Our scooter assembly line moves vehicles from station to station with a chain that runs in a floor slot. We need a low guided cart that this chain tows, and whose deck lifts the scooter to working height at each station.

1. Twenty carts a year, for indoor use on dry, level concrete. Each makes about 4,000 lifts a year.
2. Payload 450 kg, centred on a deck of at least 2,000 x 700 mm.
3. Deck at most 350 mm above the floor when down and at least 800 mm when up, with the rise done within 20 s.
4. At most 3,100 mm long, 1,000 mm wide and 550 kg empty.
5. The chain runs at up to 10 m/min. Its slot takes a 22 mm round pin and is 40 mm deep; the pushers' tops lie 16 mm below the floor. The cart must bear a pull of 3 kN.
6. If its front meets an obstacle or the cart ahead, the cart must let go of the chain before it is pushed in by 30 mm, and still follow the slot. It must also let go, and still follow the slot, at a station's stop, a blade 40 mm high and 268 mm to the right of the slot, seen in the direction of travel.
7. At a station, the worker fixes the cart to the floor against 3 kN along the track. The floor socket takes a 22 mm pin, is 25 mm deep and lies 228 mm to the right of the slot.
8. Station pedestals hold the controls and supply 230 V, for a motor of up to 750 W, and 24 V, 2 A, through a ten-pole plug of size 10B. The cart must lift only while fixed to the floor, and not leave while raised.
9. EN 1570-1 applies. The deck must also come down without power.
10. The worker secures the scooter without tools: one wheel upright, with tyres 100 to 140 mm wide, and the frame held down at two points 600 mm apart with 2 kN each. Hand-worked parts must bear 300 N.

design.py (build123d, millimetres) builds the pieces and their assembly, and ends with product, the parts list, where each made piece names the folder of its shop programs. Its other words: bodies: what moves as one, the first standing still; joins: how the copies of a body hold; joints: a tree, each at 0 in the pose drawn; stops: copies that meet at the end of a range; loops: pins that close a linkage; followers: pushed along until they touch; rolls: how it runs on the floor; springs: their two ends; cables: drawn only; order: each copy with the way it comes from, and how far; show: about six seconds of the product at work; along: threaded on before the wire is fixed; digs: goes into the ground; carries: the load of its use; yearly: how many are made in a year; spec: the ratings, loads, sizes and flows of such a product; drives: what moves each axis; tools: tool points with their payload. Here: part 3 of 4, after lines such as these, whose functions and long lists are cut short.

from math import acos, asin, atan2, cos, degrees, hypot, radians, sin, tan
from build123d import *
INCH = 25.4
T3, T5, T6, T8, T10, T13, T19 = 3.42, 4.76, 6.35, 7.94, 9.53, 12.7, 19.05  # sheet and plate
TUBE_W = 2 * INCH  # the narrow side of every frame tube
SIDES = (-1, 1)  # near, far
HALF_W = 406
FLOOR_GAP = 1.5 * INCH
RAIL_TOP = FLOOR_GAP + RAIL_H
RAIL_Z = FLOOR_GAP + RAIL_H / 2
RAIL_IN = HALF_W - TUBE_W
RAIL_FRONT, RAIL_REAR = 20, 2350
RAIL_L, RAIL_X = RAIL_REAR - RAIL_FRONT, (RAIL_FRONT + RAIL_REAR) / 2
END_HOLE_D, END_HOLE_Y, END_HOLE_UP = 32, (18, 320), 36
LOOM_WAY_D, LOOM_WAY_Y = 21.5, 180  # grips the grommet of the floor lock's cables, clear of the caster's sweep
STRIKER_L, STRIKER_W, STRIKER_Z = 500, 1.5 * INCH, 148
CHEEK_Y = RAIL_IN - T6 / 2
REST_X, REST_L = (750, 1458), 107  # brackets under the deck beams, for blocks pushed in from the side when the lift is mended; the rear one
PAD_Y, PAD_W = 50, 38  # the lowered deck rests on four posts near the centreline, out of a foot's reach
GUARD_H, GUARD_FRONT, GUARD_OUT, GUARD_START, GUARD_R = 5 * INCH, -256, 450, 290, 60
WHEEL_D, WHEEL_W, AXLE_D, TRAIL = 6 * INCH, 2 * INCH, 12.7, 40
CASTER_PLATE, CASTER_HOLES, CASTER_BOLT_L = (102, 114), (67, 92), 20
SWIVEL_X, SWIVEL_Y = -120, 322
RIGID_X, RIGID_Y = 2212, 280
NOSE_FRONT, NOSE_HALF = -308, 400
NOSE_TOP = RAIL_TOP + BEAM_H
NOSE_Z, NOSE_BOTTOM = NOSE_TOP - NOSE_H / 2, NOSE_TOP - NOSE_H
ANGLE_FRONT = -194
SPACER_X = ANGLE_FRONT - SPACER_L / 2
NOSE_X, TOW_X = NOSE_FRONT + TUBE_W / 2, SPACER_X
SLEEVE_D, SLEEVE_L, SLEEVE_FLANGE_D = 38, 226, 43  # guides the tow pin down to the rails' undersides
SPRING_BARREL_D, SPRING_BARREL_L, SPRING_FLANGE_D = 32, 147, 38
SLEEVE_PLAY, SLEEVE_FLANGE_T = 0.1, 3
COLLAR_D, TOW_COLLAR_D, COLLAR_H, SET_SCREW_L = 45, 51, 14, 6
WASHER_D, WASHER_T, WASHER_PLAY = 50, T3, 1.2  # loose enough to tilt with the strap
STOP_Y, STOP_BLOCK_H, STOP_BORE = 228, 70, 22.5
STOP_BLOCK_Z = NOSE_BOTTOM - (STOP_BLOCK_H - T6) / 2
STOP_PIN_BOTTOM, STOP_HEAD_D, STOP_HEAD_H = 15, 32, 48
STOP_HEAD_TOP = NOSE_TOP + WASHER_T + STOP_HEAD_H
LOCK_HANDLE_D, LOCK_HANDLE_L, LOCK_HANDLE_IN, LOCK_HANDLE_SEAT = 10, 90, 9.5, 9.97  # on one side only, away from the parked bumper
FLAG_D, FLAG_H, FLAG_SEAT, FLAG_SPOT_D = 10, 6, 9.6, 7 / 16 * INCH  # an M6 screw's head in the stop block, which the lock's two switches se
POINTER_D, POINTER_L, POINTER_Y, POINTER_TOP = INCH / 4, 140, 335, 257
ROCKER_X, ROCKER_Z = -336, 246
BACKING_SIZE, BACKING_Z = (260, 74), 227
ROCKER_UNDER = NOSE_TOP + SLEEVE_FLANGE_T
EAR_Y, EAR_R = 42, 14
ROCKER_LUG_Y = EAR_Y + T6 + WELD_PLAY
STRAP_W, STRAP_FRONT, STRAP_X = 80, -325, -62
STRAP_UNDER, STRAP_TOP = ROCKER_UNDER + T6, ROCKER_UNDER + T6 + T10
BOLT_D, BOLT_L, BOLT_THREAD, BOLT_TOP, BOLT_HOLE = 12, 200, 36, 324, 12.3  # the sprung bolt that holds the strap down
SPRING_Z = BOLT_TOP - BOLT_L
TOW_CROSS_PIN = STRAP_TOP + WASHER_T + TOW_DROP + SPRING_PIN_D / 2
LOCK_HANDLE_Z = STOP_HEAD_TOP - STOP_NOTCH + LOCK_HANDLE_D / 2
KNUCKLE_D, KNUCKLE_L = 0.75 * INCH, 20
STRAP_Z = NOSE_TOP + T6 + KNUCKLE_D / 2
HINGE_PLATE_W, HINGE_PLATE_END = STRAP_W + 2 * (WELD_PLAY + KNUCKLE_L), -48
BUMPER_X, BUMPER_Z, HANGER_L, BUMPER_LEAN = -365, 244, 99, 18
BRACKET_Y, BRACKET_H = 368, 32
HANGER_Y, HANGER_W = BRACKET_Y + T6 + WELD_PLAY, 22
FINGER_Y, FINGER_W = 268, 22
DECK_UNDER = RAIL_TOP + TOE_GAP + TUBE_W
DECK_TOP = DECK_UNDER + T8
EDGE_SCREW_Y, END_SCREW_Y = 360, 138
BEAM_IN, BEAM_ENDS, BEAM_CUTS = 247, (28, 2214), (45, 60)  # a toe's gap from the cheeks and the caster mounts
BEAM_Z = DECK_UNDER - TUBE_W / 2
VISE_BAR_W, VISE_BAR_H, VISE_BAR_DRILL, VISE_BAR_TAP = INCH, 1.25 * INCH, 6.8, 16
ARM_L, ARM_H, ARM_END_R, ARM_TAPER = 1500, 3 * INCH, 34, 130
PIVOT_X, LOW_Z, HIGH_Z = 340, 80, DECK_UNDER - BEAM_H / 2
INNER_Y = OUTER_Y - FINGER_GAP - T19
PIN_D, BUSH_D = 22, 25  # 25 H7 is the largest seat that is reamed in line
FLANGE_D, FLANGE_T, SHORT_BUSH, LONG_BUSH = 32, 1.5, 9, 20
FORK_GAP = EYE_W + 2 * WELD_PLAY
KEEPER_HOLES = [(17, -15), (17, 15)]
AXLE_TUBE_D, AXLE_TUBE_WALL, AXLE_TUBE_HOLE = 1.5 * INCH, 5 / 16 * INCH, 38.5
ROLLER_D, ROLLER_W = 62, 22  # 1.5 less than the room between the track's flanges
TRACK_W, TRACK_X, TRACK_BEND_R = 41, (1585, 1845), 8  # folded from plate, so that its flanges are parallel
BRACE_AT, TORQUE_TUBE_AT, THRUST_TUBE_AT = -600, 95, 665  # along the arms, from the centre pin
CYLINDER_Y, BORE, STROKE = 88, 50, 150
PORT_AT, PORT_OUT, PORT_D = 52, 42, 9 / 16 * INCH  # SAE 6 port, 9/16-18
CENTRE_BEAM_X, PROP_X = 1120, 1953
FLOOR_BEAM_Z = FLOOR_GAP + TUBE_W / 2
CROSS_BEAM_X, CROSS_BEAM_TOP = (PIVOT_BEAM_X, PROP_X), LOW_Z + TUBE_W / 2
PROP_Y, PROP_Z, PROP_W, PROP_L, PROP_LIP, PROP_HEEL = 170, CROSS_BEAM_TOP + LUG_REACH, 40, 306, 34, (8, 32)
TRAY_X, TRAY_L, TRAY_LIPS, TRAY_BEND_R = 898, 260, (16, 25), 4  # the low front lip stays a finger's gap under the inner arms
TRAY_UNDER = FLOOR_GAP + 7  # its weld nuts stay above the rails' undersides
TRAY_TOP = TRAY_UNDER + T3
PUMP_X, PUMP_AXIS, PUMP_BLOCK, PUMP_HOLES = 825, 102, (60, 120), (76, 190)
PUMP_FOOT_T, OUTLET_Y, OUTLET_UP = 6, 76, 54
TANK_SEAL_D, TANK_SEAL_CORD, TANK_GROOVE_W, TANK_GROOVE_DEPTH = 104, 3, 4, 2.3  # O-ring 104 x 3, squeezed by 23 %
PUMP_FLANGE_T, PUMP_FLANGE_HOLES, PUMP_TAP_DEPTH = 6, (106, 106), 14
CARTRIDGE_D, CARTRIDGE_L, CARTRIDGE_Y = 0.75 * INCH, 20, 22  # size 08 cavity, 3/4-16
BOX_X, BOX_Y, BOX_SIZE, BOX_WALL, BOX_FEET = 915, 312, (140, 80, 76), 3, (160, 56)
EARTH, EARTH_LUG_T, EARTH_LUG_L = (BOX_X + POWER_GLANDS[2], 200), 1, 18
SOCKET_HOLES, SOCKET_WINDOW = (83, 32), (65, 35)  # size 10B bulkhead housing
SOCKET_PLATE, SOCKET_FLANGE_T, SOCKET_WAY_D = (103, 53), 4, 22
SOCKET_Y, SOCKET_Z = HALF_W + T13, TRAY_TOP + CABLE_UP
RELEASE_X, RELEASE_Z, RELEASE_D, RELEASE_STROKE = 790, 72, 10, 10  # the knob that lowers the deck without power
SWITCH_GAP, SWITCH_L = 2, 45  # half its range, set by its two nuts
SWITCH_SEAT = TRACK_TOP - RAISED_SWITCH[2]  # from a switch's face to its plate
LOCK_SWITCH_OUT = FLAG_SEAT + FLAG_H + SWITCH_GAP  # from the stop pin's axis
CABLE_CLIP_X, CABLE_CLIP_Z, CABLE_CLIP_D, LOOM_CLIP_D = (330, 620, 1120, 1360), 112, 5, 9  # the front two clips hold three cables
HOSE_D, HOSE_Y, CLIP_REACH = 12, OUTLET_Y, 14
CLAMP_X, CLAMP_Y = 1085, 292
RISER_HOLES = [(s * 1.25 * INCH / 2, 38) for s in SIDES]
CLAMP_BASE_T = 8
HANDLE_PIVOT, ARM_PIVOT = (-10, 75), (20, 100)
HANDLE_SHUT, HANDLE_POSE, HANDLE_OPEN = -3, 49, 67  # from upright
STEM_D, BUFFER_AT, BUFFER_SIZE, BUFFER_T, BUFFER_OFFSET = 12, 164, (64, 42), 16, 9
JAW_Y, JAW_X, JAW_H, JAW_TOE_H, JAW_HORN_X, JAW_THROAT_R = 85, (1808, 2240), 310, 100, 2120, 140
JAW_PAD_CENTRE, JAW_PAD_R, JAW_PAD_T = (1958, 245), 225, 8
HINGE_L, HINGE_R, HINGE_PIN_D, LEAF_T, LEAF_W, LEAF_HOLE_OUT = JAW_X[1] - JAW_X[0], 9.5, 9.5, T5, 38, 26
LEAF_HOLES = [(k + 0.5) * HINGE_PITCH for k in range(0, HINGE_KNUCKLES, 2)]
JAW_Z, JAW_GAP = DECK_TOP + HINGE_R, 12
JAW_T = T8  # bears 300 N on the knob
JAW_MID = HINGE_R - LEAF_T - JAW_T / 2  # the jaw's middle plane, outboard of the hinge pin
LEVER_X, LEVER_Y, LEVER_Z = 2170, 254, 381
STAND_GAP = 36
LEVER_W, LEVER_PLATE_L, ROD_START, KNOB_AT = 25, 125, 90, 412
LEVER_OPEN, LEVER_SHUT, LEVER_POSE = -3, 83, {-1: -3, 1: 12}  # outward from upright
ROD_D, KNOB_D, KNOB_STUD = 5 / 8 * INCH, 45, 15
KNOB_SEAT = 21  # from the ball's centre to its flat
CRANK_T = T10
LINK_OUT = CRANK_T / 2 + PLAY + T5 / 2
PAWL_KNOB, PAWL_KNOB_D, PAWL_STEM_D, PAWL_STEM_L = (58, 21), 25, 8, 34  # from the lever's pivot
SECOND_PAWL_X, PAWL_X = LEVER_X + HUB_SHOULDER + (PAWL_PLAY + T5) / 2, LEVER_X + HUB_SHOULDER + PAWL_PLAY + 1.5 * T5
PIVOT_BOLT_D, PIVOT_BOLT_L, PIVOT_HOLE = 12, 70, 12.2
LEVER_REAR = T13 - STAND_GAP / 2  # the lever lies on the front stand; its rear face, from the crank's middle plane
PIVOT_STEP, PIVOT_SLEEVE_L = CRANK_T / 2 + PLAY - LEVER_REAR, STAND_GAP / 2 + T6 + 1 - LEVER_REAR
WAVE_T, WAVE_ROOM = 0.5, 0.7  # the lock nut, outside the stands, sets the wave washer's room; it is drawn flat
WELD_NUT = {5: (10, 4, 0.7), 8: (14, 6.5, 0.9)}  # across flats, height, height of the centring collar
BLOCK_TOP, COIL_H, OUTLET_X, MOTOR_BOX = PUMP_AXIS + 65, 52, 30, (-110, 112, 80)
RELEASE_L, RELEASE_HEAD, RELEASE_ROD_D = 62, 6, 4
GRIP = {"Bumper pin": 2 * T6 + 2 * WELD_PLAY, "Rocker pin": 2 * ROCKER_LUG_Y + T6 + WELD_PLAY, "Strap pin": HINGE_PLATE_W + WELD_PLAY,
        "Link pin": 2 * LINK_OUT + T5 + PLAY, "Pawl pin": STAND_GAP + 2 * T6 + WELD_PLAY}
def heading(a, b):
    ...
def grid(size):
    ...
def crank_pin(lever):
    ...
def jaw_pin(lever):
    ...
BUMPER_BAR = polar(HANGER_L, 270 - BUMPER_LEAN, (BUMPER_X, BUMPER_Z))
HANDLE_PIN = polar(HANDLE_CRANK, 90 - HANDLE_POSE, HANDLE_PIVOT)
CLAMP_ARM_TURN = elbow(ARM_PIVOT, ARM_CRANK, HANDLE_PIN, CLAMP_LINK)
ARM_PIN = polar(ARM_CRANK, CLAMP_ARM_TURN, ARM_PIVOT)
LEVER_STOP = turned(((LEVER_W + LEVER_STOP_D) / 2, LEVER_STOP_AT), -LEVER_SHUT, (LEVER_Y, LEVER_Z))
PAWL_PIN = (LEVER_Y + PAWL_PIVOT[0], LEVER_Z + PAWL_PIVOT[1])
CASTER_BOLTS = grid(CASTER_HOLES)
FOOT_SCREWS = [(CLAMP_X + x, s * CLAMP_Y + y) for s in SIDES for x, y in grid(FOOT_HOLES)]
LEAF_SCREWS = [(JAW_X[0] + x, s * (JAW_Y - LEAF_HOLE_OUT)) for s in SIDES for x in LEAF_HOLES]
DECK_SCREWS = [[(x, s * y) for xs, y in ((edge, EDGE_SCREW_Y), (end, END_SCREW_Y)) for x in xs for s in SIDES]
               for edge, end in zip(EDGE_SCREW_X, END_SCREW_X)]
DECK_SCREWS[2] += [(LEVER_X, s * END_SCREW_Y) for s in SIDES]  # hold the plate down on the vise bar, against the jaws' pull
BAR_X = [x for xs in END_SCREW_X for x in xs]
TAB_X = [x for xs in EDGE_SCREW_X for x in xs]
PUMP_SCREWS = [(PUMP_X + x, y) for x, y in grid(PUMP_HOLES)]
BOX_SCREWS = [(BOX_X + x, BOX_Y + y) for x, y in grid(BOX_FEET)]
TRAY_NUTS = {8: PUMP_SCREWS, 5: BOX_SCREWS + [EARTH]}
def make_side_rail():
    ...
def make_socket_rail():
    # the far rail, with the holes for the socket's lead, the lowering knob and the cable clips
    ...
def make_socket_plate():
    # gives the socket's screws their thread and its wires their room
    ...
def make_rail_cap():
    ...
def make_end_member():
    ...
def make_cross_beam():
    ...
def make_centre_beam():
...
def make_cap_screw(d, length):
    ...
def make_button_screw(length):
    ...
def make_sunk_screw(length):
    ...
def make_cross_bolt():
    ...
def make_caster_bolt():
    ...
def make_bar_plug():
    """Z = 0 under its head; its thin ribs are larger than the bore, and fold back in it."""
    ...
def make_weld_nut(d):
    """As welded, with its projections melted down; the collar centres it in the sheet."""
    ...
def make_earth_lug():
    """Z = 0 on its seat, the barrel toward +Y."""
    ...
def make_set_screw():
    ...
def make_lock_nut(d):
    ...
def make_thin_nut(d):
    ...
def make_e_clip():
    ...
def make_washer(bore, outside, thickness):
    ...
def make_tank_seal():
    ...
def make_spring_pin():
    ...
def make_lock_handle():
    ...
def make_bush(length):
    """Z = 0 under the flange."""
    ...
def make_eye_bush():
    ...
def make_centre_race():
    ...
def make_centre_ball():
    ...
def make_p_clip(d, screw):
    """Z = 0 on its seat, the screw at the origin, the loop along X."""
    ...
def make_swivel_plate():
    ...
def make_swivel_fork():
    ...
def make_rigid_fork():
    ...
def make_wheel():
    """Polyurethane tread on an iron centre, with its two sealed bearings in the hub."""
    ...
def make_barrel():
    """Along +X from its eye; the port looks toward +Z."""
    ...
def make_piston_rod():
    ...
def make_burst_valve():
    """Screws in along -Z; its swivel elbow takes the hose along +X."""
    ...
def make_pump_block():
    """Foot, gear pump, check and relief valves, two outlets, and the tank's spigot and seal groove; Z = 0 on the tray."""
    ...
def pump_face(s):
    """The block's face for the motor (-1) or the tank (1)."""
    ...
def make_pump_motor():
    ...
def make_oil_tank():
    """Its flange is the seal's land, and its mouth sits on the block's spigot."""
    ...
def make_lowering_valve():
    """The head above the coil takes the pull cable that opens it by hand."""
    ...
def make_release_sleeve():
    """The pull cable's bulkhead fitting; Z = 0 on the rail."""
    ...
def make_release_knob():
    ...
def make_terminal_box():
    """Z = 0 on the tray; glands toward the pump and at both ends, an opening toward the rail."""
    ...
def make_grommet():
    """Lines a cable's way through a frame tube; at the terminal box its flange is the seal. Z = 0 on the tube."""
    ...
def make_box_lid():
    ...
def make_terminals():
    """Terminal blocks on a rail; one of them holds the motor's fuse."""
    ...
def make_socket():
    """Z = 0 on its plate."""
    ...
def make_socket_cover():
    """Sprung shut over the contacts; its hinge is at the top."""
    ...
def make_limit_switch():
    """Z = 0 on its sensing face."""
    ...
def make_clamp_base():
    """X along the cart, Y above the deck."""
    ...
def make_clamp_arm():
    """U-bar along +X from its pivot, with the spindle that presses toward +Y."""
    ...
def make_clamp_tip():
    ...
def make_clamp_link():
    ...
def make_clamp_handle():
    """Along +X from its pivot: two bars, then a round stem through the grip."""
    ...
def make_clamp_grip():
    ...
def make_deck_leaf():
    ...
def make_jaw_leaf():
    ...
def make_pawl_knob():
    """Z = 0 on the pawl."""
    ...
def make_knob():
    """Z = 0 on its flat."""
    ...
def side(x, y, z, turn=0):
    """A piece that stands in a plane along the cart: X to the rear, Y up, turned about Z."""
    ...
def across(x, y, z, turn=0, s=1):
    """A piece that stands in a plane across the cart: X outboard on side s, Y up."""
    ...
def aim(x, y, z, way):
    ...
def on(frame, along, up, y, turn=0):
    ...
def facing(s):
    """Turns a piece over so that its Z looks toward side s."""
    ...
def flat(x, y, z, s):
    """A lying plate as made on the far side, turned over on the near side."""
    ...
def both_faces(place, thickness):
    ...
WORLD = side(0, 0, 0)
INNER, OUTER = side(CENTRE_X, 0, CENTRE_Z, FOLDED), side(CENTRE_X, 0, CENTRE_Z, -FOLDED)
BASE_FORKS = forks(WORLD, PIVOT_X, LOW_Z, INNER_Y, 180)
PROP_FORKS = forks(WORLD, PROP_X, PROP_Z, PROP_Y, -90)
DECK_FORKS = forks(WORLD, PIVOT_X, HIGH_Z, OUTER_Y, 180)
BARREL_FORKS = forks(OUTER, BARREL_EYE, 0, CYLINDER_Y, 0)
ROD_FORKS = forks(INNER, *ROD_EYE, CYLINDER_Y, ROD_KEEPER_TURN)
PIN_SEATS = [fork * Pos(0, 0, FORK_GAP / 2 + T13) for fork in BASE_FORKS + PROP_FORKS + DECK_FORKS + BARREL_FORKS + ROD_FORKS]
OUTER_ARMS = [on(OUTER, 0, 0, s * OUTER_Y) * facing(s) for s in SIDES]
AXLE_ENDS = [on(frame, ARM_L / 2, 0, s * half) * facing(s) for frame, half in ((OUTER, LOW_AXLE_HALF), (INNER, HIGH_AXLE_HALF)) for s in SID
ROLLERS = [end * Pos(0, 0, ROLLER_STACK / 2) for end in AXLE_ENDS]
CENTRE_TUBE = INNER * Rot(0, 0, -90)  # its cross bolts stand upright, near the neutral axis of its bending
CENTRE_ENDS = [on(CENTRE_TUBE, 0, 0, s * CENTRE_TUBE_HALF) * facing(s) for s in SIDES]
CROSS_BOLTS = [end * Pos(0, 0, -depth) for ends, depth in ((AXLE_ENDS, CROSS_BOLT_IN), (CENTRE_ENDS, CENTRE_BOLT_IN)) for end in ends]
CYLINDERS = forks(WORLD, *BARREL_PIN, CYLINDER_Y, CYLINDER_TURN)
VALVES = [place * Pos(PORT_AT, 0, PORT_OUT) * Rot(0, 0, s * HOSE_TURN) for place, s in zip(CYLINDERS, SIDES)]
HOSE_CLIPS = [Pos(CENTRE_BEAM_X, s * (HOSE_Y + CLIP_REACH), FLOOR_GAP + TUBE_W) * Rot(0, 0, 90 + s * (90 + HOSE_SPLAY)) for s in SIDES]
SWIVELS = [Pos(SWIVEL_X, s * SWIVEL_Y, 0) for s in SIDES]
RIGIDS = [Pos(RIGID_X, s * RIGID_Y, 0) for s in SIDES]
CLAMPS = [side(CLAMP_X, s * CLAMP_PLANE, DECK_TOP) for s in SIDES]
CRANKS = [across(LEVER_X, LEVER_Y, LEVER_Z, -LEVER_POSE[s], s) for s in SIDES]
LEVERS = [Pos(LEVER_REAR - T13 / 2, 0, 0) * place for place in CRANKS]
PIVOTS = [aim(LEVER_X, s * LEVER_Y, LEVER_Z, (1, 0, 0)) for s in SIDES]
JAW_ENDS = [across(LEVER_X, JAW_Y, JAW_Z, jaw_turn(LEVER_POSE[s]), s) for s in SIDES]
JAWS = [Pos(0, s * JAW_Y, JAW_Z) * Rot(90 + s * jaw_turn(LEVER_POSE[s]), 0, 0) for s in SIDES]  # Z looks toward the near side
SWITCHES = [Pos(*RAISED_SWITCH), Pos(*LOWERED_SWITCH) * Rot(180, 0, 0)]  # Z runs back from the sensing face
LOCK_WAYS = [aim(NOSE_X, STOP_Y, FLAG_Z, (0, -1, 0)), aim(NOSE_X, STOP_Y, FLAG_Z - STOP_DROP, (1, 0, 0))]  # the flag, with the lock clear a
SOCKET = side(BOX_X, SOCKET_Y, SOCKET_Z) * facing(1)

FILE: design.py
RELEASE = aim(RELEASE_X, HALF_W, RELEASE_Z, (0, 1, 0))
SMALL_PINS = {"Bumper pin": [side(BUMPER_X, s * (BRACKET_Y + HANGER_Y) / 2, BUMPER_Z, -90) for s in SIDES],
              "Rocker pin": [side(ROCKER_X, 0, ROCKER_Z, 90)],
              "Strap pin": [side(STRAP_X, 0, STRAP_Z, -90)],
              "Link pin": [across(LEVER_X, *point(LEVER_POSE[s]), -90, s) for point in (crank_pin, jaw_pin) for s in SIDES],
              "Pawl pin": [across(LEVER_X, *PAWL_PIN, -90, s) for s in SIDES]}
UP, DOWN, FORE, AFT = (0, 0, 1), (0, 0, -1), (-1, 0, 0), (1, 0, 0)

if __name__ == "__main__":
    rail_cap, end_member, cross_beam, track = make_rail_cap(), make_end_member(), make_cross_beam(), make_track()
    rest_bracket, rest_pad, front_cheek, rear_cheek = make_rest_bracket(), make_rest_pad(), make_front_cheek(), make_rear_cheek()
    swivel_mount, wheel_mount, guard, nose_spacer = make_swivel_mount(), make_wheel_mount(), make_guard(), make_nose_spacer()
    switch_plate, bumper_bracket, hanger, rocker_lug = make_switch_plate(), make_bumper_bracket(), make_hanger(), make_rocker_lug()
    rocker_ear, fixed_knuckle, grommet = make_rocker_ear(), make_fixed_knuckle(), make_grommet()
    set_screw, bar_plug, centre_race, centre_ball = make_set_screw(), make_bar_plug(), make_centre_race(), make_centre_ball()
    inner_arm, outer_arm, inner_tube, outer_tube = make_inner_arm(), make_outer_arm(), make_inner_tube(), make_outer_tube()
    eye_bush, lug, rod_lug, keeper, prop = make_eye_bush(), make_lug(), make_rod_lug(), make_keeper(), make_service_prop()
    pivot_pin, centre_pin, roller, roller_pin = make_pivot_pin(), make_centre_pin(), make_roller(), make_roller_pin()
    deck_beam, deck_tube, deck_bar, deck_tab = make_deck_beam(), make_deck_tube(), make_deck_bar(), make_deck_tab()
    clamp_foot, clamp_riser, jaw, jaw_pad, jaw_lug = make_clamp_foot(), make_clamp_riser(), make_jaw(), make_jaw_pad(), make_jaw_lug()
    stand, rear_stand, lever_stop, lever, pivot_sleeve = make_stand(), make_rear_stand(), make_lever_stop(), make_lever(), make_pivot_sleeve()
    crank, crank_dog = make_crank(), make_crank_dog()
    pawl, second_pawl, pawl_hub, pawl_knob = make_pawl(), make_second_pawl(), make_pawl_hub(), make_pawl_knob()
    lever_rod, vise_link, knob, wave_washer = make_lever_rod(), make_vise_link(), make_knob(), make_washer(13, 24, WAVE_T)
    small_pin = {name: make_small_pin(name) for name in GRIP}
    short_bush, long_bush, e_clip, lock_nut = make_bush(SHORT_BUSH), make_bush(LONG_BUSH), make_e_clip(), make_lock_nut(8)
    swivel_plate, swivel_fork, rigid_fork, wheel = make_swivel_plate(), make_swivel_fork(), make_rigid_fork(), make_wheel()
    barrel, piston_rod, burst_valve, loom_clip = make_barrel(), make_piston_rod(), make_burst_valve(), make_p_clip(LOOM_CLIP_D, 3)
    limit_switch, switch_nut, hose_clip, cable_clip = make_limit_switch(), make_thin_nut(12), make_p_clip(HOSE_D, 4), make_p_clip(CABLE_CLIP_D, 3)
    clamp_base, clamp_arm, clamp_tip = make_clamp_base(), make_clamp_arm(), make_clamp_tip()
    clamp_link, clamp_handle, clamp_grip, clamp_buffer = make_clamp_link(), make_clamp_handle(), make_clamp_grip(), make_clamp_buffer()
    deck_leaf, jaw_leaf, pivot_bolt, m12_nut = make_deck_leaf(), make_jaw_leaf(), make_cap_screw(PIVOT_BOLT_D, PIVOT_BOLT_L), make_lock_nut(12)
    caster_bolt, cross_bolt, deck_screw, hinge_screw = make_caster_bolt(), make_cross_bolt(), make_sunk_screw(16), make_button_screw(12)
    m3x5, m4x6, m4x10, m5x10 = make_cap_screw(3, 5), make_cap_screw(4, 6), make_cap_screw(4, 10), make_cap_screw(5, 10)
    m5x12, m6x16, m8x14, m8x16 = make_cap_screw(5, 12), make_cap_screw(6, 16), make_cap_screw(8, 14), make_cap_screw(8, 16)
    weld_nut = {d: make_weld_nut(d) for d in WELD_NUT}
    pump, box = Pos(PUMP_X, 0, TRAY_TOP), Pos(BOX_X, BOX_Y, TRAY_TOP)
    cable_clips = [side(x, RAIL_IN, CABLE_CLIP_Z) for x in CABLE_CLIP_X]

    assembly = Compound(children=[
        across(RAIL_X, TUBE_W / 2 - HALF_W, RAIL_Z) * make_side_rail(),  # Side rail-1
        across(RAIL_X, HALF_W - TUBE_W / 2, RAIL_Z) * make_socket_rail(),  # Socket rail-1
        *[across(x, s * (HALF_W - TUBE_W / 2), RAIL_Z) * rail_cap for x in (RAIL_FRONT - T3 / 2, RAIL_REAR + T3 / 2) for s in SIDES],  # Rail cap
        *[side(x, 0, RAIL_Z) * end_member for x in (RAIL_FRONT + TUBE_W / 2, RAIL_REAR - TUBE_W / 2)],  # End member
        *[side(x, 0, LOW_Z) * cross_beam for x in CROSS_BEAM_X],  # Cross beam
        side(CENTRE_BEAM_X, 0, FLOOR_BEAM_Z) * make_centre_beam(),  # Centre beam-1
        Pos(TRAY_X, 0, TRAY_UNDER) * make_tray(),  # Tray-1
        *[Pos(x, y, TRAY_UNDER) * weld_nut[8] for x, y in TRAY_NUTS[8]],  # Pump nut
        *[Pos(x, y, TRAY_UNDER) * weld_nut[5] for x, y in TRAY_NUTS[5]],  # Tray nut
        SOCKET * Pos(0, 0, -T13 / 2) * make_socket_plate(),  # Socket plate-1
        side(RAIL_REAR + STRIKER_W, 0, STRIKER_Z, 90) * make_striker(),  # Striker-1
        *[across(sum(TRACK_X) / 2, RAIL_IN, LOW_Z, 90, s) * track for s in SIDES],  # Low track

        *[place * Pos(0, 0, SWITCH_SEAT + T5 / 2) * switch_plate for place in SWITCHES],  # Switch plate
        *[side(x, s * (RAIL_IN - REST_L / 2), RAIL_TOP - TUBE_W / 2) * rest_bracket for x in REST_X for s in SIDES],  # Rest bracket
        *[across(x, s * PAD_Y, CROSS_BEAM_TOP) * rest_pad for x in CROSS_BEAM_X for s in SIDES],  # Rest pad
        *[fork * Pos(0, 0, k * (FORK_GAP + T13) / 2) * lug for fork in BASE_FORKS + PROP_FORKS for k in SIDES],  # Base lug
        *[side(0, s * CHEEK_Y, 0) * front_cheek for s in SIDES],  # Front cheek
        *[side(0, s * CHEEK_Y, 0) * rear_cheek for s in SIDES],  # Rear cheek
        *[flat(SWIVEL_X, SWIVEL_Y, RAIL_TOP + T13 / 2, s) * swivel_mount for s in SIDES],  # Swivel mount
        *[flat(RIGID_X, RIGID_Y, RAIL_TOP + T13 / 2, s) * wheel_mount for s in SIDES],  # Wheel mount
        side(ANGLE_FRONT, 0, NOSE_TOP) * Rot(180, 0, 0) * make_nose_angle(),  # Nose angle-1
        side(NOSE_X, 0, NOSE_Z) * make_nose_tube(),  # Nose tube-1
        *[across(SPACER_X, s * (NOSE_HALF - TUBE_W / 2), NOSE_Z) * nose_spacer for s in SIDES],  # Nose spacer
        across(SPACER_X, 0, NOSE_Z) * make_tow_bridge(),  # Tow bridge-1
        *[flat(0, 0, NOSE_BOTTOM - GUARD_H / 2, s) * guard for s in SIDES],  # Guard
        Pos(NOSE_X, STOP_Y, STOP_BLOCK_Z) * make_stop_block(),  # Stop block-1
        Pos(NOSE_X, STOP_Y, NOSE_BOTTOM - STOP_BLOCK_H + T6 / 2) * make_stop_guide(),  # Stop guide-1
        Pos(NOSE_X, STOP_Y, FLOOR_GAP) * make_stop_sleeve(),  # Stop sleeve-1
        Pos(NOSE_FRONT - POINTER_D / 2, POINTER_Y, POINTER_TOP) * make_pointer_rod(),  # Pointer rod-1
        across(NOSE_FRONT - T5 / 2, 0, BACKING_Z) * make_backing_plate(),  # Backing plate-1
        *[side(BUMPER_X, s * BRACKET_Y, BUMPER_Z) * bumper_bracket for s in SIDES],  # Bumper bracket
        *[side(ROCKER_X, s * ROCKER_LUG_Y, ROCKER_Z) * rocker_lug for s in SIDES],  # Rocker lug
        Pos(0, 0, NOSE_TOP + T6 / 2) * make_hinge_plate(),  # Hinge plate-1
        *[side(STRAP_X, s * (HINGE_PLATE_W - KNUCKLE_L) / 2, STRAP_Z) * fixed_knuckle for s in SIDES],  # Fixed knuckle

        *[place * swivel_plate for place in SWIVELS],  # Swivel plate
        *[place * swivel_fork for place in SWIVELS],  # Swivel fork
        *[place * side(TRAIL, 0, WHEEL_D / 2) * wheel for place in SWIVELS],  # Front wheel
        *[place * rigid_fork for place in RIGIDS],  # Rigid fork
        *[place * side(0, 0, WHEEL_D / 2) * wheel for place in RIGIDS],  # Rear wheel
        *[place * aim(x, y, RAIL_TOP - T6, DOWN) * caster_bolt for place in SWIVELS + RIGIDS for x, y in CASTER_BOLTS],  # Caster bolt

        on(WORLD, *BUMPER_BAR, 0) * make_bumper_bar(),  # Bumper bar-1
        *[on(WORLD, *BUMPER_BAR, s * NOSE_HALF) * facing(s) * bar_plug for s in SIDES],  # Bar plug
        *[side(BUMPER_X, s * HANGER_Y, BUMPER_Z, -BUMPER_LEAN) * hanger for s in SIDES],  # Hanger
        on(WORLD, *BUMPER_BAR, FINGER_Y) * make_trip_finger(),  # Trip finger-1
        Pos(ROCKER_X, 0, ROCKER_Z) * make_rocker(),  # Rocker-1
        *[side(ROCKER_X, s * EAR_Y, ROCKER_Z) * rocker_ear for s in SIDES],  # Rocker ear
        Pos(0, 0, STRAP_UNDER + T10 / 2) * make_strap(),  # Strap-1
        side(STRAP_X, 0, STRAP_Z) * make_strap_knuckle(),  # Strap knuckle-1
        Pos(NOSE_X, 0, NOSE_TOP) * make_spring_barrel(),  # Spring barrel-1
        Pos(TOW_X, 0, NOSE_TOP) * make_guide_sleeve(),  # Guide sleeve-1
        Pos(NOSE_X, 0, NOSE_BOTTOM - COLLAR_H / 2) * Rot(0, 0, 90) * make_sleeve_collar(),  # Sleeve collar-1
        Pos(TOW_X, 0, NOSE_BOTTOM - COLLAR_H / 2) * Rot(0, 0, 90) * make_tow_collar(),  # Tow collar-1
        *[aim(x, (d - SLEEVE_PLAY) / 2 + SET_SCREW_L, NOSE_BOTTOM - COLLAR_H / 2, (0, 1, 0)) * set_screw for x, d in ((NOSE_X, SPRING_BARREL_D), (TOW_X, SLEEVE_D))],  # Collar screw
        aim(NOSE_X, 0, SPRING_Z, DOWN) * make_cap_screw(BOLT_D, BOLT_L),  # Spring bolt-1
        Pos(NOSE_X, 0, SPRING_Z) * make_strap_spring(),  # Strap spring-1
        Pos(NOSE_X, 0, STRAP_TOP) * make_strap_washer(),  # Strap washer-1
        Pos(NOSE_X, 0, STRAP_TOP + WASHER_T) * m12_nut,  # Spring nut-1
        Pos(TOW_X, 0, 0) * make_tow_pin(),  # Tow pin-1
        Pos(TOW_X, 0, STRAP_TOP) * make_lifting_washer(),  # Lifting washer-1
        side(TOW_X, 0, TOW_CROSS_PIN) * make_spring_pin(),  # Spring pin-1
        Pos(NOSE_X, STOP_Y, 0) * make_stop_pin(),  # Stop pin-1
        Pos(NOSE_X, STOP_Y, NOSE_TOP) * make_stop_washer(),  # Stop washer-1
        Pos(NOSE_X, STOP_Y, STOP_HEAD_TOP - STOP_HEAD_H / 2) * make_stop_head(),  # Stop head-1
        aim(NOSE_X, STOP_Y + LOCK_HANDLE_IN, LOCK_HANDLE_Z, (0, -1, 0)) * make_lock_handle(),  # Lock handle-1
        LOCK_WAYS[0] * Pos(0, 0, FLAG_SEAT) * m6x16,  # Lock flag-1
        *[place * Pos(0, 0, LOCK_SWITCH_OUT) * limit_switch for place in LOCK_WAYS],  # Lock sensor
        *[place * Pos(0, 0, TUBE_W / 2) * switch_nut for place in LOCK_WAYS],  # Sensor nut

        *[on(INNER, 0, 0, s * INNER_Y) * inner_arm for s in SIDES],  # Inner arm
        *[on(INNER, along, 0, 0) * inner_tube for along in (BRACE_AT, TORQUE_TUBE_AT)],  # Inner tube
        on(INNER, ARM_L / 2, 0, 0) * make_high_axle(),  # High axle-1
        CENTRE_TUBE * make_centre_tube(),  # Centre tube-1
        *[on(INNER, 0, 0, s * (CYLINDER_Y + k * (FORK_GAP + T13) / 2)) * rod_lug for s in SIDES for k in (1, -1)],  # Rod lug
        *[place * outer_arm for place in OUTER_ARMS],  # Outer arm
        *[on(OUTER, along, 0, 0) * outer_tube for along in (BRACE_AT, THRUST_TUBE_AT)],  # Outer tube
        on(OUTER, ARM_L / 2, 0, 0) * make_low_axle(),  # Low axle-1
        *[fork * Pos(0, 0, k * (FORK_GAP + T13) / 2) * lug for fork in BARREL_FORKS for k in SIDES],  # Barrel lug
        *[place * pivot_pin for place in PIN_SEATS],  # Pivot pin
        *[place * centre_pin for place in CENTRE_ENDS],  # Centre pin
        *[place * keeper for place in PIN_SEATS],  # Keeper
        *[place * Pos(x, y, T5) * m6x16 for place in PIN_SEATS for x, y in KEEPER_HOLES],  # Keeper screw
        *[place * roller for place in ROLLERS],  # Roller
        *[place * roller_pin for place in AXLE_ENDS],  # Roller pin
        *[place * aim(-AXLE_TUBE_D / 2, 0, 0, FORE) * cross_bolt for place in CROSS_BOLTS],  # Cross bolt
        *[place * aim(AXLE_TUBE_D / 2, 0, 0, AFT) * lock_nut for place in CROSS_BOLTS],  # Cross nut
        *[face * short_bush for fork in BASE_FORKS + PROP_FORKS + DECK_FORKS for face in both_faces(fork, T19)],  # Pivot bush
        *[face * short_bush for place in ROLLERS for face in both_faces(place, ROLLER_W)],  # Roller bush
        *[place * centre_race for place in OUTER_ARMS],  # Centre race
        *[place * centre_ball for place in OUTER_ARMS],  # Centre ball
        *[fork * eye_bush for fork in BARREL_FORKS + ROD_FORKS],  # Eye bush
        *[aim(TOW_X, 0, z, way) * long_bush for z, way in ((ROCKER_UNDER - FLANGE_T, UP), (NOSE_TOP - SLEEVE_L, DOWN))],  # Guide bush
        *[side(PROP_X, s * PROP_Y, PROP_Z) * prop for s in SIDES],  # Service prop

        *[place * barrel for place in CYLINDERS],  # Cylinder barrel
        *[place * piston_rod for place in CYLINDERS],  # Piston rod
        *[place * burst_valve for place in VALVES],  # Burst valve
        pump * make_pump_block(),  # Pump block-1
        pump * make_pump_motor(),  # Pump motor-1
        pump * pump_face(1).location * Pos(0, 0, -TANK_GROOVE_DEPTH / 2) * make_tank_seal(),  # Tank seal-1
        pump * make_oil_tank(),  # Oil tank-1
        pump * make_lowering_valve(),  # Lowering valve-1
        RELEASE * make_release_sleeve(),  # Release sleeve-1
        RELEASE * make_release_knob(),  # Release knob-1
        aim(RELEASE_X, RAIL_IN, RELEASE_Z, (0, -1, 0)) * make_thin_nut(RELEASE_D),  # Release nut-1
        *[pump * pump_face(s).location * Pos(x, y, PUMP_FLANGE_T) * m6x16 for s in SIDES for x, y in grid(PUMP_FLANGE_HOLES)],  # Flange screw
        *[Pos(x, y, TRAY_TOP + PUMP_FOOT_T) * m8x16 for x, y in PUMP_SCREWS],  # Pump screw
        *[place * grommet for place in (side(BOX_X, RAIL_IN, SOCKET_Z), aim(RAIL_FRONT, LOOM_WAY_Y, RAIL_Z + END_HOLE_UP, FORE))],  # Grommet
        box * make_terminal_box(),  # Terminal box-1
        box * make_box_lid(),  # Box lid-1
        box * make_terminals(),  # Terminals-1
        *[Pos(x, y, TRAY_TOP + BOX_WALL) * m5x12 for x, y in BOX_SCREWS],  # Box screw
        Pos(*EARTH, TRAY_TOP) * make_earth_lug(),  # Earth lug-1
        Pos(*EARTH, TRAY_TOP + EARTH_LUG_T) * m5x10,  # Earth screw-1
        SOCKET * make_socket(),  # Socket-1
        SOCKET * make_socket_cover(),  # Socket cover-1
        *[SOCKET * Pos(x, y, SOCKET_FLANGE_T) * m4x10 for x, y in grid(SOCKET_HOLES)],  # Socket screw
        *[place * limit_switch for place in SWITCHES],  # Limit switch
        *[face * switch_nut for place in SWITCHES for face in both_faces(place * Pos(0, 0, SWITCH_SEAT + T5 / 2), T5)],  # Switch nut
        *[place * hose_clip for place in HOSE_CLIPS],  # Hose clip
        *[place * loom_clip for place in cable_clips[:2]],  # Loom clip
        *[place * cable_clip for place in cable_clips[2:]],  # Cable clip
        *[place * Pos(0, 0, 1) * m4x6 for place in HOSE_CLIPS],  # Hose clip screw
        *[place * Pos(0, 0, 1) * m3x5 for place in cable_clips],  # Cable clip screw

        *[across(sum(BEAM_ENDS) / 2, s * (BEAM_IN + TUBE_W / 2), BEAM_Z) * deck_beam for s in SIDES],  # Deck beam
        *[side(x, 0, BEAM_Z) * deck_tube for x in CROSS_BEAM_X],  # Deck tube
        *[Pos(x, 0, DECK_UNDER - T10 / 2) * deck_bar for x in BAR_X],  # Deck bar
        Pos(LEVER_X, 0, DECK_UNDER - VISE_BAR_H / 2) * make_vise_bar(),  # Vise bar-1
        *[flat(x, EDGE_SCREW_Y, DECK_UNDER - T10 / 2, s) * deck_tab for x in TAB_X for s in SIDES],  # Deck tab
        *[across(sum(TRACK_X) / 2, BEAM_IN, HIGH_Z, 90, s) * track for s in SIDES],  # High track
        *[fork * Pos(0, 0, k * (FORK_GAP + T13) / 2) * lug for fork in DECK_FORKS for k in SIDES],  # Deck lug
        Pos(0, 0, DECK_TOP) * make_front_plate(),  # Front plate-1
        Pos(0, 0, DECK_TOP) * make_middle_plate(),  # Middle plate-1
        Pos(0, 0, DECK_TOP) * make_rear_plate(),  # Rear plate-1
        *[Pos(x, y, DECK_TOP) * deck_screw for x, y in DECK_SCREWS[0]],  # Front screw
        *[Pos(x, y, DECK_TOP) * deck_screw for x, y in DECK_SCREWS[1] + DECK_SCREWS[2]],  # Deck screw

        *[Pos(CLAMP_X, s * CLAMP_Y, DECK_TOP) * clamp_foot for s in SIDES],  # Clamp foot
        *[side(CLAMP_X, s * CLAMP_Y, DECK_TOP) * clamp_riser for s in SIDES],  # Clamp riser
        *[Pos(x, y, DECK_TOP + T6) * m8x14 for x, y in FOOT_SCREWS],  # Foot screw
        *[place * clamp_base for place in CLAMPS],  # Clamp base
        *[on(place, *ARM_PIVOT, 0, CLAMP_ARM_TURN) * clamp_arm for place in CLAMPS],  # Clamp arm
        *[on(place, *ARM_PIVOT, 0, CLAMP_ARM_TURN) * clamp_tip for place in CLAMPS],  # Clamp tip
        *[on(place, *ARM_PIN, 0, heading(ARM_PIN, HANDLE_PIN)) * clamp_link for place in CLAMPS],  # Clamp link
        *[on(place, *HANDLE_PIVOT, 0, 90 - HANDLE_POSE) * clamp_handle for place in CLAMPS],  # Clamp handle
        *[on(place, *HANDLE_PIVOT, 0, 90 - HANDLE_POSE) * clamp_grip for place in CLAMPS],  # Clamp grip
        *[on(place, *HANDLE_PIVOT, 0, 90 - HANDLE_POSE) * Pos(BUFFER_AT, 0, 0) * Rot(0, 90, 0) * clamp_buffer for place in CLAMPS],  # Clamp buffer
        *[on(place, x, z, s * CLAMP_BASE_T / 2) * facing(s) * m8x16 for place, s in zip(CLAMPS, SIDES) for x, z in RISER_HOLES],  # Clamp screw

        *[Pos(JAW_X[0] + HINGE_L * (s > 0), s * JAW_Y, JAW_Z) * Rot(0, 0, 90 + 90 * s) * deck_leaf for s in SIDES],  # Deck leaf
        *[place * Pos(JAW_X[0] + HINGE_L * (s < 0), 0, 0) * Rot(0, 90 - 90 * s, 0) * jaw_leaf for place, s in zip(JAWS, SIDES)],  # Jaw leaf
        *[Pos(x, y, DECK_TOP + LEAF_T) * hinge_screw for x, y in LEAF_SCREWS],  # Hinge screw
        *[on(place, JAW_X[0] + x, LEAF_HOLE_OUT, s * HINGE_R) * facing(s) * hinge_screw for place, s in zip(JAWS, SIDES) for x in LEAF_HOLES],  # Jaw screw
        *[on(place, 0, 0, s * JAW_MID) * jaw for place, s in zip(JAWS, SIDES)],  # Jaw
        *[on(place, 0, 0, s * (JAW_MID - (JAW_T + JAW_PAD_T) / 2)) * jaw_pad for place, s in zip(JAWS, SIDES)],  # Jaw pad
        *[place * jaw_lug for place in JAW_ENDS],  # Jaw lug
        *[across(LEVER_X - (STAND_GAP + T6) / 2, 0, 0, 0, s) * stand for s in SIDES],  # Stand
        *[across(LEVER_X + (STAND_GAP + T6) / 2, 0, 0, 0, s) * rear_stand for s in SIDES],  # Rear stand
        *[across(LEVER_X, *LEVER_STOP, 0, s) * lever_stop for s in SIDES],  # Lever stop
        *[place * crank for place in CRANKS],  # Crank
        *[Pos(-(CRANK_T + T10) / 2, 0, 0) * place * crank_dog for place in CRANKS],  # Crank dog
        *[place * lever for place in LEVERS],  # Lever
        *[place * Pos(0, 0, LEVER_REAR) * pivot_sleeve for place in PIVOTS],  # Pivot sleeve
        *[place * Pos(0, 0, -STAND_GAP / 2 - T6 - (WAVE_ROOM + WAVE_T) / 2) * wave_washer for place in PIVOTS],  # Wave washer
        *[place * aim(0, 0, -STAND_GAP / 2 - T6 - WAVE_ROOM, DOWN) * pivot_bolt for place in PIVOTS],  # Pivot bolt
        *[place * Pos(0, 0, LEVER_REAR + PIVOT_SLEEVE_L) * m12_nut for place in PIVOTS],  # Pivot nut
        *[place * aim(0, KNOB_AT - KNOB_SEAT, 0, (0, 1, 0)) * lever_rod for place in LEVERS],  # Lever rod
        *[place * aim(0, KNOB_AT - KNOB_SEAT, 0, (0, 1, 0)) * knob for place in LEVERS],  # Knob
        *[across(LEVER_X + k * LINK_OUT, *crank_pin(LEVER_POSE[s]), heading(crank_pin(LEVER_POSE[s]), jaw_pin(LEVER_POSE[s])), s) * vise_link for s in SIDES for k in SIDES],  # Vise link
        *[across(PAWL_X, LEVER_Y, LEVER_Z, 0, s) * pawl for s in SIDES],  # Pawl
        *[across(SECOND_PAWL_X, LEVER_Y, LEVER_Z, 0, s) * second_pawl for s in SIDES],  # Second pawl
        *[aim(LEVER_X, s * PAWL_PIN[0], PAWL_PIN[1], AFT) * pawl_hub for s in SIDES],  # Pawl hub
        *[aim(PAWL_X + T5 / 2, s * (LEVER_Y + PAWL_KNOB[0]), LEVER_Z + PAWL_KNOB[1], AFT) * pawl_knob for s in SIDES],  # Pawl knob

        *[place * small_pin["Bumper pin"] for place in SMALL_PINS["Bumper pin"]],  # Bumper pin
        SMALL_PINS["Rocker pin"][0] * small_pin["Rocker pin"],  # Rocker pin-1
        SMALL_PINS["Strap pin"][0] * small_pin["Strap pin"],  # Strap pin-1
        *[place * small_pin["Link pin"] for place in SMALL_PINS["Link pin"]],  # Link pin
        *[place * small_pin["Pawl pin"] for place in SMALL_PINS["Pawl pin"]],  # Pawl pin
        *[face * e_clip for name, places in SMALL_PINS.items() for place in places for face in both_faces(place, GRIP[name] + 0.1)],  # E-clip
    ])


# ================================================================ the product
ORANGE, YELLOW, BLACK = "#e0482a paint", "#e6cf1e paint", "#1c1c1e paint"
MILD, STRONG, ALLOY, BRIGHT, WEAR = "mild steel S235", "structural steel S355", "alloy steel 42CrMo4", "steel C45", "wear steel 450 HB"
MADE = {
    (MILD, ORANGE): ["Side rail", "Socket rail", "Socket plate", "Rail cap", "End member", "Cross beam", "Centre beam", "Tray", "Striker", "Switch plate",
                     "Rest bracket", "Rest pad", "Nose angle", "Nose tube", "Nose spacer", "Tow bridge", "Guard", "Stop block", "Pointer rod", "Backing plate",
                     "Bumper bracket", "Rocker lug", "Hinge plate", "Fixed knuckle", "Trip finger", "Rocker", "Rocker ear", "Strap", "Strap knuckle",
                     "Low track", "High track", "Deck tube", "Deck bar", "Vise bar", "Deck tab", "Front plate"],
    (MILD, YELLOW): ["Middle plate", "Rear plate", "Jaw lug", "Stand", "Rear stand", "Lever stop"],
    (MILD, BLACK): ["Stop head", "Stop washer", "Stop guide"],
    (MILD, "zinc steel"): ["Keeper", "Clamp foot", "Clamp riser", "Lifting washer"],
    (MILD, "blackened steel"): ["Spring barrel", "Sleeve collar", "Tow collar", "Strap washer", "Vise link", "Pawl hub"],
    (STRONG, "blackened steel"): ["Guide sleeve"],
    ("spring steel", "blackened steel"): ["Strap spring"],
    (STRONG, ORANGE): ["Base lug", "Deck lug", "Service prop", "Deck beam", "Front cheek", "Rear cheek", "Swivel mount", "Wheel mount",
                       "Bumper bar", "Hanger"],
    (STRONG, YELLOW): ["Jaw", "Lever", "Crank dog"],
    (WEAR, YELLOW): ["Crank"],
    (WEAR, "blackened steel"): ["Pawl", "Second pawl"],
    (STRONG, BLACK): ["Inner arm", "Outer arm", "Inner tube", "Outer tube", "Low axle", "High axle", "Centre tube", "Rod lug", "Barrel lug", "Stop sleeve"],
    (ALLOY, "blackened steel"): ["Tow pin", "Stop pin"],
    (ALLOY, "steel"): ["Pivot pin", "Centre pin", "Roller", "Roller pin"],
    (BRIGHT, YELLOW): ["Lever rod"],
    (BRIGHT, "blackened steel"): [*GRIP, "Pivot sleeve"],
    ("rubber NR", "#dcc21a rubber"): ["Jaw pad", "Clamp buffer"],
}
FOLDERS = {"Base lug": "lug", "Deck lug": "lug", "Barrel lug": "lug", "Low track": "track", "High track": "track"}
SWIVEL_CASTER = "swivel caster 152 x 51, polyurethane on iron, ball bearings, 550 kg"
RIGID_CASTER = "rigid caster 152 x 51, polyurethane on iron, ball bearings, 550 kg"
CYLINDER = "single-acting hydraulic cylinder 50 x 28 x 150, 160 bar, eyes bored 25 H7 for bushes"
CENTRE_BEARING = "spherical plain bearing GE 25, 25 x 42 x 20, PTFE-lined, 51 kN dynamic"
SENSOR = "inductive limit switch M12 x 1, 24 V, range 4 mm, with make and break outputs"
TERMINAL_BOX = "terminal box IP65 140 x 80 x 76 with lid gasket, glands, eleven terminals and a fuse terminal with its 250 V T8 A fuse"
TOGGLE_CLAMP = "vertical toggle clamp with T-handle and straight base, 2.2 kN"
JAW_HINGE = "heavy continuous steel hinge 76 x 4.8 x 432, pin 9.5"
INLET = "inlet socket size 10B with sprung cover, IP54, 10 poles and earth rated for 10000 matings, for the supplies of 230 V 16 A and 24 V 2 A"
PULL_CABLE = "spring-return pull cable with knob and bulkhead fitting M10 x 1, stroke 10"
# Every screw in a tapped hole goes in with medium-strength thread locker, except the toothed caster bolts and the earth screw.
SCREWS = {"Cross bolt": "ISO4017 M8x50", "Cross nut": "ISO7040 M8", "Keeper screw": "ISO4762 M6x16", "Clamp screw": "ISO4762 M8x16",
          "Flange screw": "ISO4762 M6x16", "Pump screw": "ISO4762 M8x16", "Foot screw": "ISO4762 M8x14", "Box screw": "ISO4762 M5x12",
          "Earth screw": "ISO4762 M5x10", "Hose clip screw": "ISO4762 M4x6", "Cable clip screw": "ISO4762 M3x5", "Socket screw": "ISO4762 M4x10",
          "Collar screw": "ISO4026 M6x6", "Switch nut": "ISO4035 M12x1", "Hinge screw": "ISO7380 M8x12", "Jaw screw": "ISO7380 M8x12",
          "Pivot bolt": "ISO4762 M12x70", "Pivot nut": "ISO7040 M12", "Wave washer": "DIN137 M12", "Release nut": "ISO4035 M10x1", "E-clip": "DIN6799 8",
          "Lock flag": "ISO4762 M6x16", "Sensor nut": "ISO4035 M12x1"}


def unit(name, finish, grams, material="steel", **more):
    return {"bought": name, "finish": finish, "material": material, "grams": grams, **more}


def thread(male, d, pitch, start, end):
    return [{"male": male, "d": d, "pitch": pitch, "from": start, "to": end}]


def lined_bush(length):
    return unit(f"flanged PTFE-lined bush {PIN_D} x {BUSH_D} x {length}", "bronze", length + 5, "phosphor bronze")


PUMP_THREADS = thread(False, CARTRIDGE_D, INCH / 16, [0, CARTRIDGE_Y, BLOCK_TOP], [0, CARTRIDGE_Y, BLOCK_TOP - CARTRIDGE_L - 5]) + [
    hole for s in SIDES for x, y in grid(PUMP_FLANGE_HOLES)
    for hole in thread(False, 6, 1, *[list(pump_face(s).from_local_coords((x, y, -depth))) for depth in (0, PUMP_TAP_DEPTH)])]
PIECES = {name: {"folder": FOLDERS.get(name, name.lower().replace(" ", "_")), "material": material, "finish": finish}
          for (material, finish), names in MADE.items() for name in names}
PIECES |= {name: {"bought": size} for name, size in SCREWS.items()}
PIECES |= {
    "Front screw": {"bought": "ISO10642 M8x16", "finish": ORANGE}, "Deck screw": {"bought": "ISO10642 M8x16", "finish": "blackened steel"},

    "Caster bolt": unit("toothed flange bolt M10 x 20, class 8.8", "zinc steel", 26, threads=thread(True, 10, 1.5, [0, 0, 0], [0, 0, -CASTER_BOLT_L])),
    "Pump nut": unit("hexagon weld nut DIN 929 M8", ORANGE, 6, threads=thread(False, 8, 1.25, [0, 0, 0], [0, 0, -WELD_NUT[8][1]])),
    "Tray nut": unit("hexagon weld nut DIN 929 M5", ORANGE, 2, threads=thread(False, 5, 0.8, [0, 0, 0], [0, 0, -WELD_NUT[5][1]])),
    "Earth lug": unit("earth ring terminal M5 with locking teeth, for 2.5 mm2", "tin", 2, "copper"),
    "Spring bolt": unit("socket head cap screw M12 x 200, thread 36 long", "blackened steel", 190, threads=thread(True, BOLT_D, 1.75, [0, 0, BOLT_THREAD - BOLT_L], [0, 0, -BOLT_L])),
    "Spring nut": {"bought": "ISO7040 M12", "finish": "blackened steel"}, "Lock handle": {"bought": "ISO2338 10x90", "finish": "blackened steel"},
    "Bar plug": unit("ribbed plug for tube 22.2 x 3.2", "black plastic", 2, "HDPE", flexible=True),
    "Spring pin": unit("spring pin ISO 8752 6 x 50", "blackened steel", 7, "spring steel"),
    "Pivot bush": lined_bush(SHORT_BUSH), "Roller bush": lined_bush(SHORT_BUSH), "Guide bush": lined_bush(LONG_BUSH),
    "Eye bush": unit(f"PTFE-lined bush {PIN_D} x {BUSH_D} x {LONG_BUSH}", "bronze", 19, "phosphor bronze"),
    "Centre race": unit(CENTRE_BEARING, "steel", 58), "Centre ball": unit(CENTRE_BEARING, "chrome", 62),
    "Swivel plate": unit(SWIVEL_CASTER, "zinc steel", 900), "Swivel fork": unit(SWIVEL_CASTER, "zinc steel", 1000),
    "Front wheel": unit(SWIVEL_CASTER, "black rubber", 2100, "polyurethane"),
    "Rigid fork": unit(RIGID_CASTER, "zinc steel", 1400), "Rear wheel": unit(RIGID_CASTER, "black rubber", 2100, "polyurethane"),
    "Cylinder barrel": unit(CYLINDER, BLACK, 3400, threads=thread(False, PORT_D, INCH / 18, [PORT_AT, 0, PORT_OUT], [PORT_AT, 0, PORT_OUT - 13])),
    "Piston rod": unit(CYLINDER, "chrome", 2300),
    "Burst valve": unit("hose-burst valve 9/16-18 with swivel elbow", "zinc steel", 120, threads=thread(True, PORT_D, INCH / 18, [0, 0, 0], [0, 0, -10])),
    "Pump block": unit("power-pack manifold with gear pump 0.85 cm3, coupling, check valve and 120 bar relief", "aluminium", 3600, "aluminium", threads=PUMP_THREADS),
    "Pump motor": unit("single-phase flange motor 230 V 750 W, 2800 rpm, with thermal cut-out", "#1f3a44 paint", 8500, "aluminium"),
    "Oil tank": unit("power-pack oil tank 2 L with breather, filled", BLACK, 2400),
    "Tank seal": {"bought": "ORING 104x3", "material": "rubber NBR"},
    "Lowering valve": unit("solenoid cartridge valve 3/4-16, normally shut, 24 V 20 W, with flow regulator and cable override", "black plastic", 400,
                           threads=thread(True, CARTRIDGE_D, INCH / 16, [0, CARTRIDGE_Y, BLOCK_TOP], [0, CARTRIDGE_Y, BLOCK_TOP - CARTRIDGE_L])),
    "Terminal box": unit(TERMINAL_BOX, "grey plastic", 260, "PC"), "Box lid": unit(TERMINAL_BOX, "grey plastic", 45, "PC"),
    "Terminals": unit(TERMINAL_BOX, "#c9c2a8 plastic", 130, "PA6"),
    "Socket": unit(INLET, "grey paint", 190, "aluminium"), "Socket cover": unit(INLET, "grey paint", 30, "aluminium"),
    "Release sleeve": unit(PULL_CABLE, "zinc steel", 45, threads=thread(True, RELEASE_D, 1, [0, 0, 0], [0, 0, -RELEASE_L])),
    "Release knob": unit(PULL_CABLE, "#c0281e plastic", 15, "PA6"),
    "Grommet": unit("sleeve grommet 22 x 13 x 51", "black rubber", 16, "rubber"),
    **{name: unit(SENSOR, "nickel", 30, "brass", threads=thread(True, 12, 1, [0, 0, 0], [0, 0, SWITCH_L - 5])) for name in ("Limit switch", "Lock sensor")},
    "Hose clip": unit("P-clip 12", "zinc steel", 6), "Loom clip": unit("P-clip 9", "zinc steel", 5), "Cable clip": unit("P-clip 5", "zinc steel", 4),
    "Clamp base": unit(TOGGLE_CLAMP, "zinc steel", 220), "Clamp arm": unit(TOGGLE_CLAMP, "zinc steel", 140),
    "Clamp link": unit(TOGGLE_CLAMP, "zinc steel", 50), "Clamp handle": unit(TOGGLE_CLAMP, "zinc steel", 210),
    "Clamp tip": unit(TOGGLE_CLAMP, "black rubber", 5, "rubber"), "Clamp grip": unit(TOGGLE_CLAMP, "#8c1c28 plastic", 45, "PVC"),
    "Deck leaf": unit(JAW_HINGE, YELLOW, 1080), "Jaw leaf": unit(JAW_HINGE, YELLOW, 770),
    "Pawl knob": unit("ball handle 25 on a steel stem 8 x 34, with M6 stud", "black plastic", 28, threads=thread(True, 6, 1, [0, 0, 0], [0, 0, -7.5])),
    "Knob": unit("ball knob 45 with M10 stud", "#7c1820 plastic", 75, "bakelite", threads=thread(True, 10, 1.5, [0, 0, 0], [0, 0, -KNOB_STUD])),
}


def of(name, *numbers):
    return [f"{name}-{k}" for k in numbers]


def each(name, count, first=1):
    return of(name, *range(first, first + count))


def pairs(a, b, how="weld"):
    """Joins copy to copy; the shorter list starts again when it runs out."""
    return [[a[k % len(a)], b[k % len(b)], how] for k in range(max(len(a), len(b)))]


def twice(copies):
    return [copy for copy in copies for _ in SIDES]


def put(copies, way=UP, travel=300, **more):
    return {"put": [copies] if isinstance(copies, str) else copies, "from": list(way), "travel": travel, **more}


def way_of(place, local=(0, 0, 1)):
    return tuple((place * Pos(*local)).position - place.position)


def spot(place, *local):
    return tuple((place * Pos(*local)).position) if local else tuple(place.position)


RAILS, STANDS = ["Side rail-1", "Socket rail-1"], each("Stand", 2) + each("Rear stand", 2)
NAMES = {-1: "near", 1: "far"}
NEAR, FAR = (0, -1, 0), (0, 1, 0)

# MIG fillet welds, except the weld nuts, which are projection welded; sawn ends and cut edges are deburred before painting
WELDS = [
    *pairs(each("Rail cap", 4), RAILS), *pairs(twice(each("End member", 2)), RAILS), *pairs(twice(each("Cross beam", 2)), RAILS),
    *pairs(["Centre beam-1"], RAILS), *pairs(["Tray-1"], RAILS), ["Striker-1", "End member-2", "weld"], *pairs(each("Low track", 2), RAILS),
    *pairs(each("Pump nut", 4) + each("Tray nut", 5), ["Tray-1"]), ["Socket plate-1", "Socket rail-1", "weld"],
    *pairs(["Stop guide-1"], ["Stop block-1", "Stop sleeve-1"]), ["Stop head-1", "Stop washer-1", "weld"], *pairs(each("Rocker lug", 2), ["Backing plate-1"]),
    *pairs(each("Switch plate", 2), ["Low track-2", "Rest pad-2"]), *pairs(each("Rest bracket", 4), RAILS), *pairs(each("Rest pad", 4), twice(each("Cross beam", 2))),
    *pairs(each("Base lug", 4), ["Cross beam-1"]), *pairs(each("Base lug", 4, 5), ["Cross beam-2"]),
    *pairs(each("Front cheek", 2), RAILS), *pairs(each("Rear cheek", 2), RAILS), *pairs(each("Swivel mount", 2), RAILS),
    *pairs(each("Front cheek", 2), each("Swivel mount", 2)), *pairs(each("Wheel mount", 2), ["End member-2"]),
    *pairs(each("Wheel mount", 2), each("Rear cheek", 2)), *pairs(["Nose angle-1"], each("Front cheek", 2)), *pairs(["Nose angle-1"], each("Swivel mount", 2)),
    *pairs(["Nose angle-1"], each("Nose spacer", 2) + ["Tow bridge-1", "Hinge plate-1"]),
    *pairs(["Nose tube-1"], each("Nose spacer", 2) + ["Tow bridge-1", "Stop block-1", "Stop washer-1", "Backing plate-1", "Pointer rod-1"] + each("Bumper bracket", 2)),
    *pairs(each("Guard", 2), each("Nose spacer", 2)), *pairs(each("Guard", 2), each("Rail cap", 2)), *pairs(each("Fixed knuckle", 2), ["Hinge plate-1"]),
    *pairs(["Bumper bar-1"], each("Hanger", 2) + ["Trip finger-1"]), *pairs(["Rocker-1"], each("Rocker ear", 2)), ["Strap-1", "Strap knuckle-1", "weld"],
    *pairs(twice(each("Inner tube", 2) + ["High axle-1", "Centre tube-1"]), each("Inner arm", 2)), *pairs(each("Rod lug", 4), ["Inner tube-2"]),
    *pairs(twice(each("Outer tube", 2) + ["Low axle-1"]), each("Outer arm", 2)), *pairs(each("Barrel lug", 4), ["Outer tube-2"]),
    *pairs(twice(each("Deck tube", 2) + each("Deck bar", len(BAR_X)) + ["Vise bar-1"]), each("Deck beam", 2)),
    *pairs(each("Deck tab", 2 * len(TAB_X)) + each("High track", 2), each("Deck beam", 2)), *pairs(each("Deck lug", 4), ["Deck tube-1"]),
    *pairs(each("Clamp riser", 2), each("Clamp foot", 2)), *pairs(each("Jaw lug", 2), each("Jaw", 2)), *pairs(STANDS, ["Rear plate-1"]),
    *pairs(each("Lever stop", 2), STANDS), *pairs(each("Lever rod", 2), each("Lever", 2)),
    *pairs(each("Crank dog", 2), each("Crank", 2)), *pairs(each("Pawl hub", 2), each("Pawl", 2)),
]
PRESSED = [
    *pairs(each("Pivot bush", 12), twice(each("Inner arm", 2) + each("Service prop", 2) + each("Outer arm", 2)), "press"),
    *pairs(each("Roller bush", 8), twice(each("Roller", 4)), "press"),
    *pairs(each("Guide bush", 2), ["Guide sleeve-1"], "press"), *pairs(each("Eye bush", 4), each("Cylinder barrel", 2) + each("Piston rod", 2), "press"),
    ["Spring pin-1", "Tow pin-1", "press"], ["Lock handle-1", "Stop pin-1", "press"], *pairs(each("Bar plug", 2), ["Bumper bar-1"], "press"),
    ["Grommet-2", "End member-1", "press"],
]
CLIPPED = pairs(each("E-clip", 20), twice([f"{name}-{k + 1}" for name, places in SMALL_PINS.items() for k in range(len(places))]), "snap")
GLUED = pairs(each("Jaw pad", 2) + each("Clamp buffer", 2), each("Jaw", 2) + each("Clamp handle", 2), "glue")  # contact adhesive
GLUED += pairs(each("Centre race", 2), each("Outer arm", 2), "glue")  # retaining compound; the seats' shoulders take the side load


def kept(k):
    """The k-th pivot pin, with its keeper and screws."""
    return [f"Pivot pin-{k}", f"Keeper-{k}", *of("Keeper screw", 2 * k - 1, 2 * k)]


def leaf_screws(name, k):
    return each(name, len(LEAF_HOLES), (k - 1) * len(LEAF_HOLES) + 1)


def axle_end(k):
    return [f"Roller pin-{k}", f"Cross bolt-{k}", f"Cross nut-{k}"]


DECK_FRAME = [*each("Deck beam", 2), *each("Deck tube", 2), *each("Deck bar", len(BAR_X)), "Vise bar-1", *each("Deck tab", 2 * len(TAB_X)),
              *each("High track", 2), *each("Deck lug", 4)]
PLATE_SCREWS = each("Front screw", len(DECK_SCREWS[0])) + each("Deck screw", len(DECK_SCREWS[1] + DECK_SCREWS[2]))
BODIES = {
    "base": RAILS,
    "bumper": ["Bumper bar-1", *each("Bar plug", 2), *each("Hanger", 2), "Trip finger-1"],
    "rocker": ["Rocker-1", *each("Rocker ear", 2)],
    "strap": ["Strap-1", "Strap knuckle-1"],
    "spring bolt": ["Spring bolt-1", "Strap washer-1", "Spring nut-1"],
    "lifting washer": ["Lifting washer-1"],
    "tow pin": ["Tow pin-1", "Spring pin-1"],
    "stop pin": ["Stop pin-1", "Lock handle-1", "Lock flag-1"],
    "socket cover": ["Socket cover-1"],
    "release knob": ["Release knob-1"],
    "inner arms": [*each("Inner arm", 2), *each("Inner tube", 2), "High axle-1", "Centre tube-1", *each("Rod lug", 4), *each("Pivot bush", 4),
                   *each("Centre pin", 2), *each("Centre ball", 2), *each("Cross bolt", 2, 5), *each("Cross nut", 2, 5), *kept(9), *kept(10), *axle_end(3), *axle_end(4)],
    "outer arms": [*each("Outer arm", 2), *each("Outer tube", 2), "Low axle-1", *each("Barrel lug", 4), *each("Pivot bush", 4, 9),
                   *each("Centre race", 2), *kept(7), *kept(8), *axle_end(1), *axle_end(2)],
    "deck": [*DECK_FRAME, *kept(5), *kept(6), "Front plate-1", "Middle plate-1", "Rear plate-1", *PLATE_SCREWS,
             *each("Clamp foot", 2), *each("Clamp riser", 2), *each("Foot screw", 8), *each("Clamp base", 2), *each("Clamp screw", 4),
             *each("Deck leaf", 2), *each("Hinge screw", len(LEAF_SCREWS)), *STANDS, *each("Lever stop", 2), *each("Pivot sleeve", 2),
             *each("Pivot bolt", 2), *each("Wave washer", 2), *each("Pivot nut", 2), *each("Pawl pin", 2), *each("E-clip", 4, 17)],
}
for k, s in enumerate(SIDES, 1):
    BODIES |= {f"{NAMES[s]} {name}": copies for name, copies in {
        "fork": [f"Swivel fork-{k}"], "front wheel": [f"Front wheel-{k}"], "rear wheel": [f"Rear wheel-{k}"],
        "prop": [f"Service prop-{k}", *each("Pivot bush", 2, 3 + 2 * k)],
        "low roller": [f"Roller-{k}", *each("Roller bush", 2, 2 * k - 1)], "high roller": [f"Roller-{k + 2}", *each("Roller bush", 2, 2 * k + 3)],
        "barrel": [f"Cylinder barrel-{k}", f"Burst valve-{k}", f"Eye bush-{k}"], "rod": [f"Piston rod-{k}", f"Eye bush-{k + 2}"],
        "clamp handle": [f"Clamp handle-{k}", f"Clamp grip-{k}", f"Clamp buffer-{k}"], "clamp link": [f"Clamp link-{k}"], "clamp arm": [f"Clamp arm-{k}", f"Clamp tip-{k}"],
        "lever": [f"Lever-{k}", f"Lever rod-{k}", f"Knob-{k}"], "crank": [f"Crank-{k}", f"Crank dog-{k}"],
        "vise link": [*each("Vise link", 2, 2 * k - 1), *of("Link pin", k, k + 2), *each("E-clip", 2, 7 + 2 * k), *each("E-clip", 2, 11 + 2 * k)],
        "jaw": [f"Jaw-{k}", f"Jaw pad-{k}", f"Jaw lug-{k}", f"Jaw leaf-{k}", *leaf_screws("Jaw screw", k)],
        "pawl": [f"Pawl-{k}", f"Pawl hub-{k}", f"Pawl knob-{k}"], "second pawl": [f"Second pawl-{k}"]}.items()}


def joint(name, kind, fixed, moves, at, axis, **more):
    return {"name": name, "type": kind, "on": fixed, "moves": moves, "at": list(at), "axis": list(axis), **more}
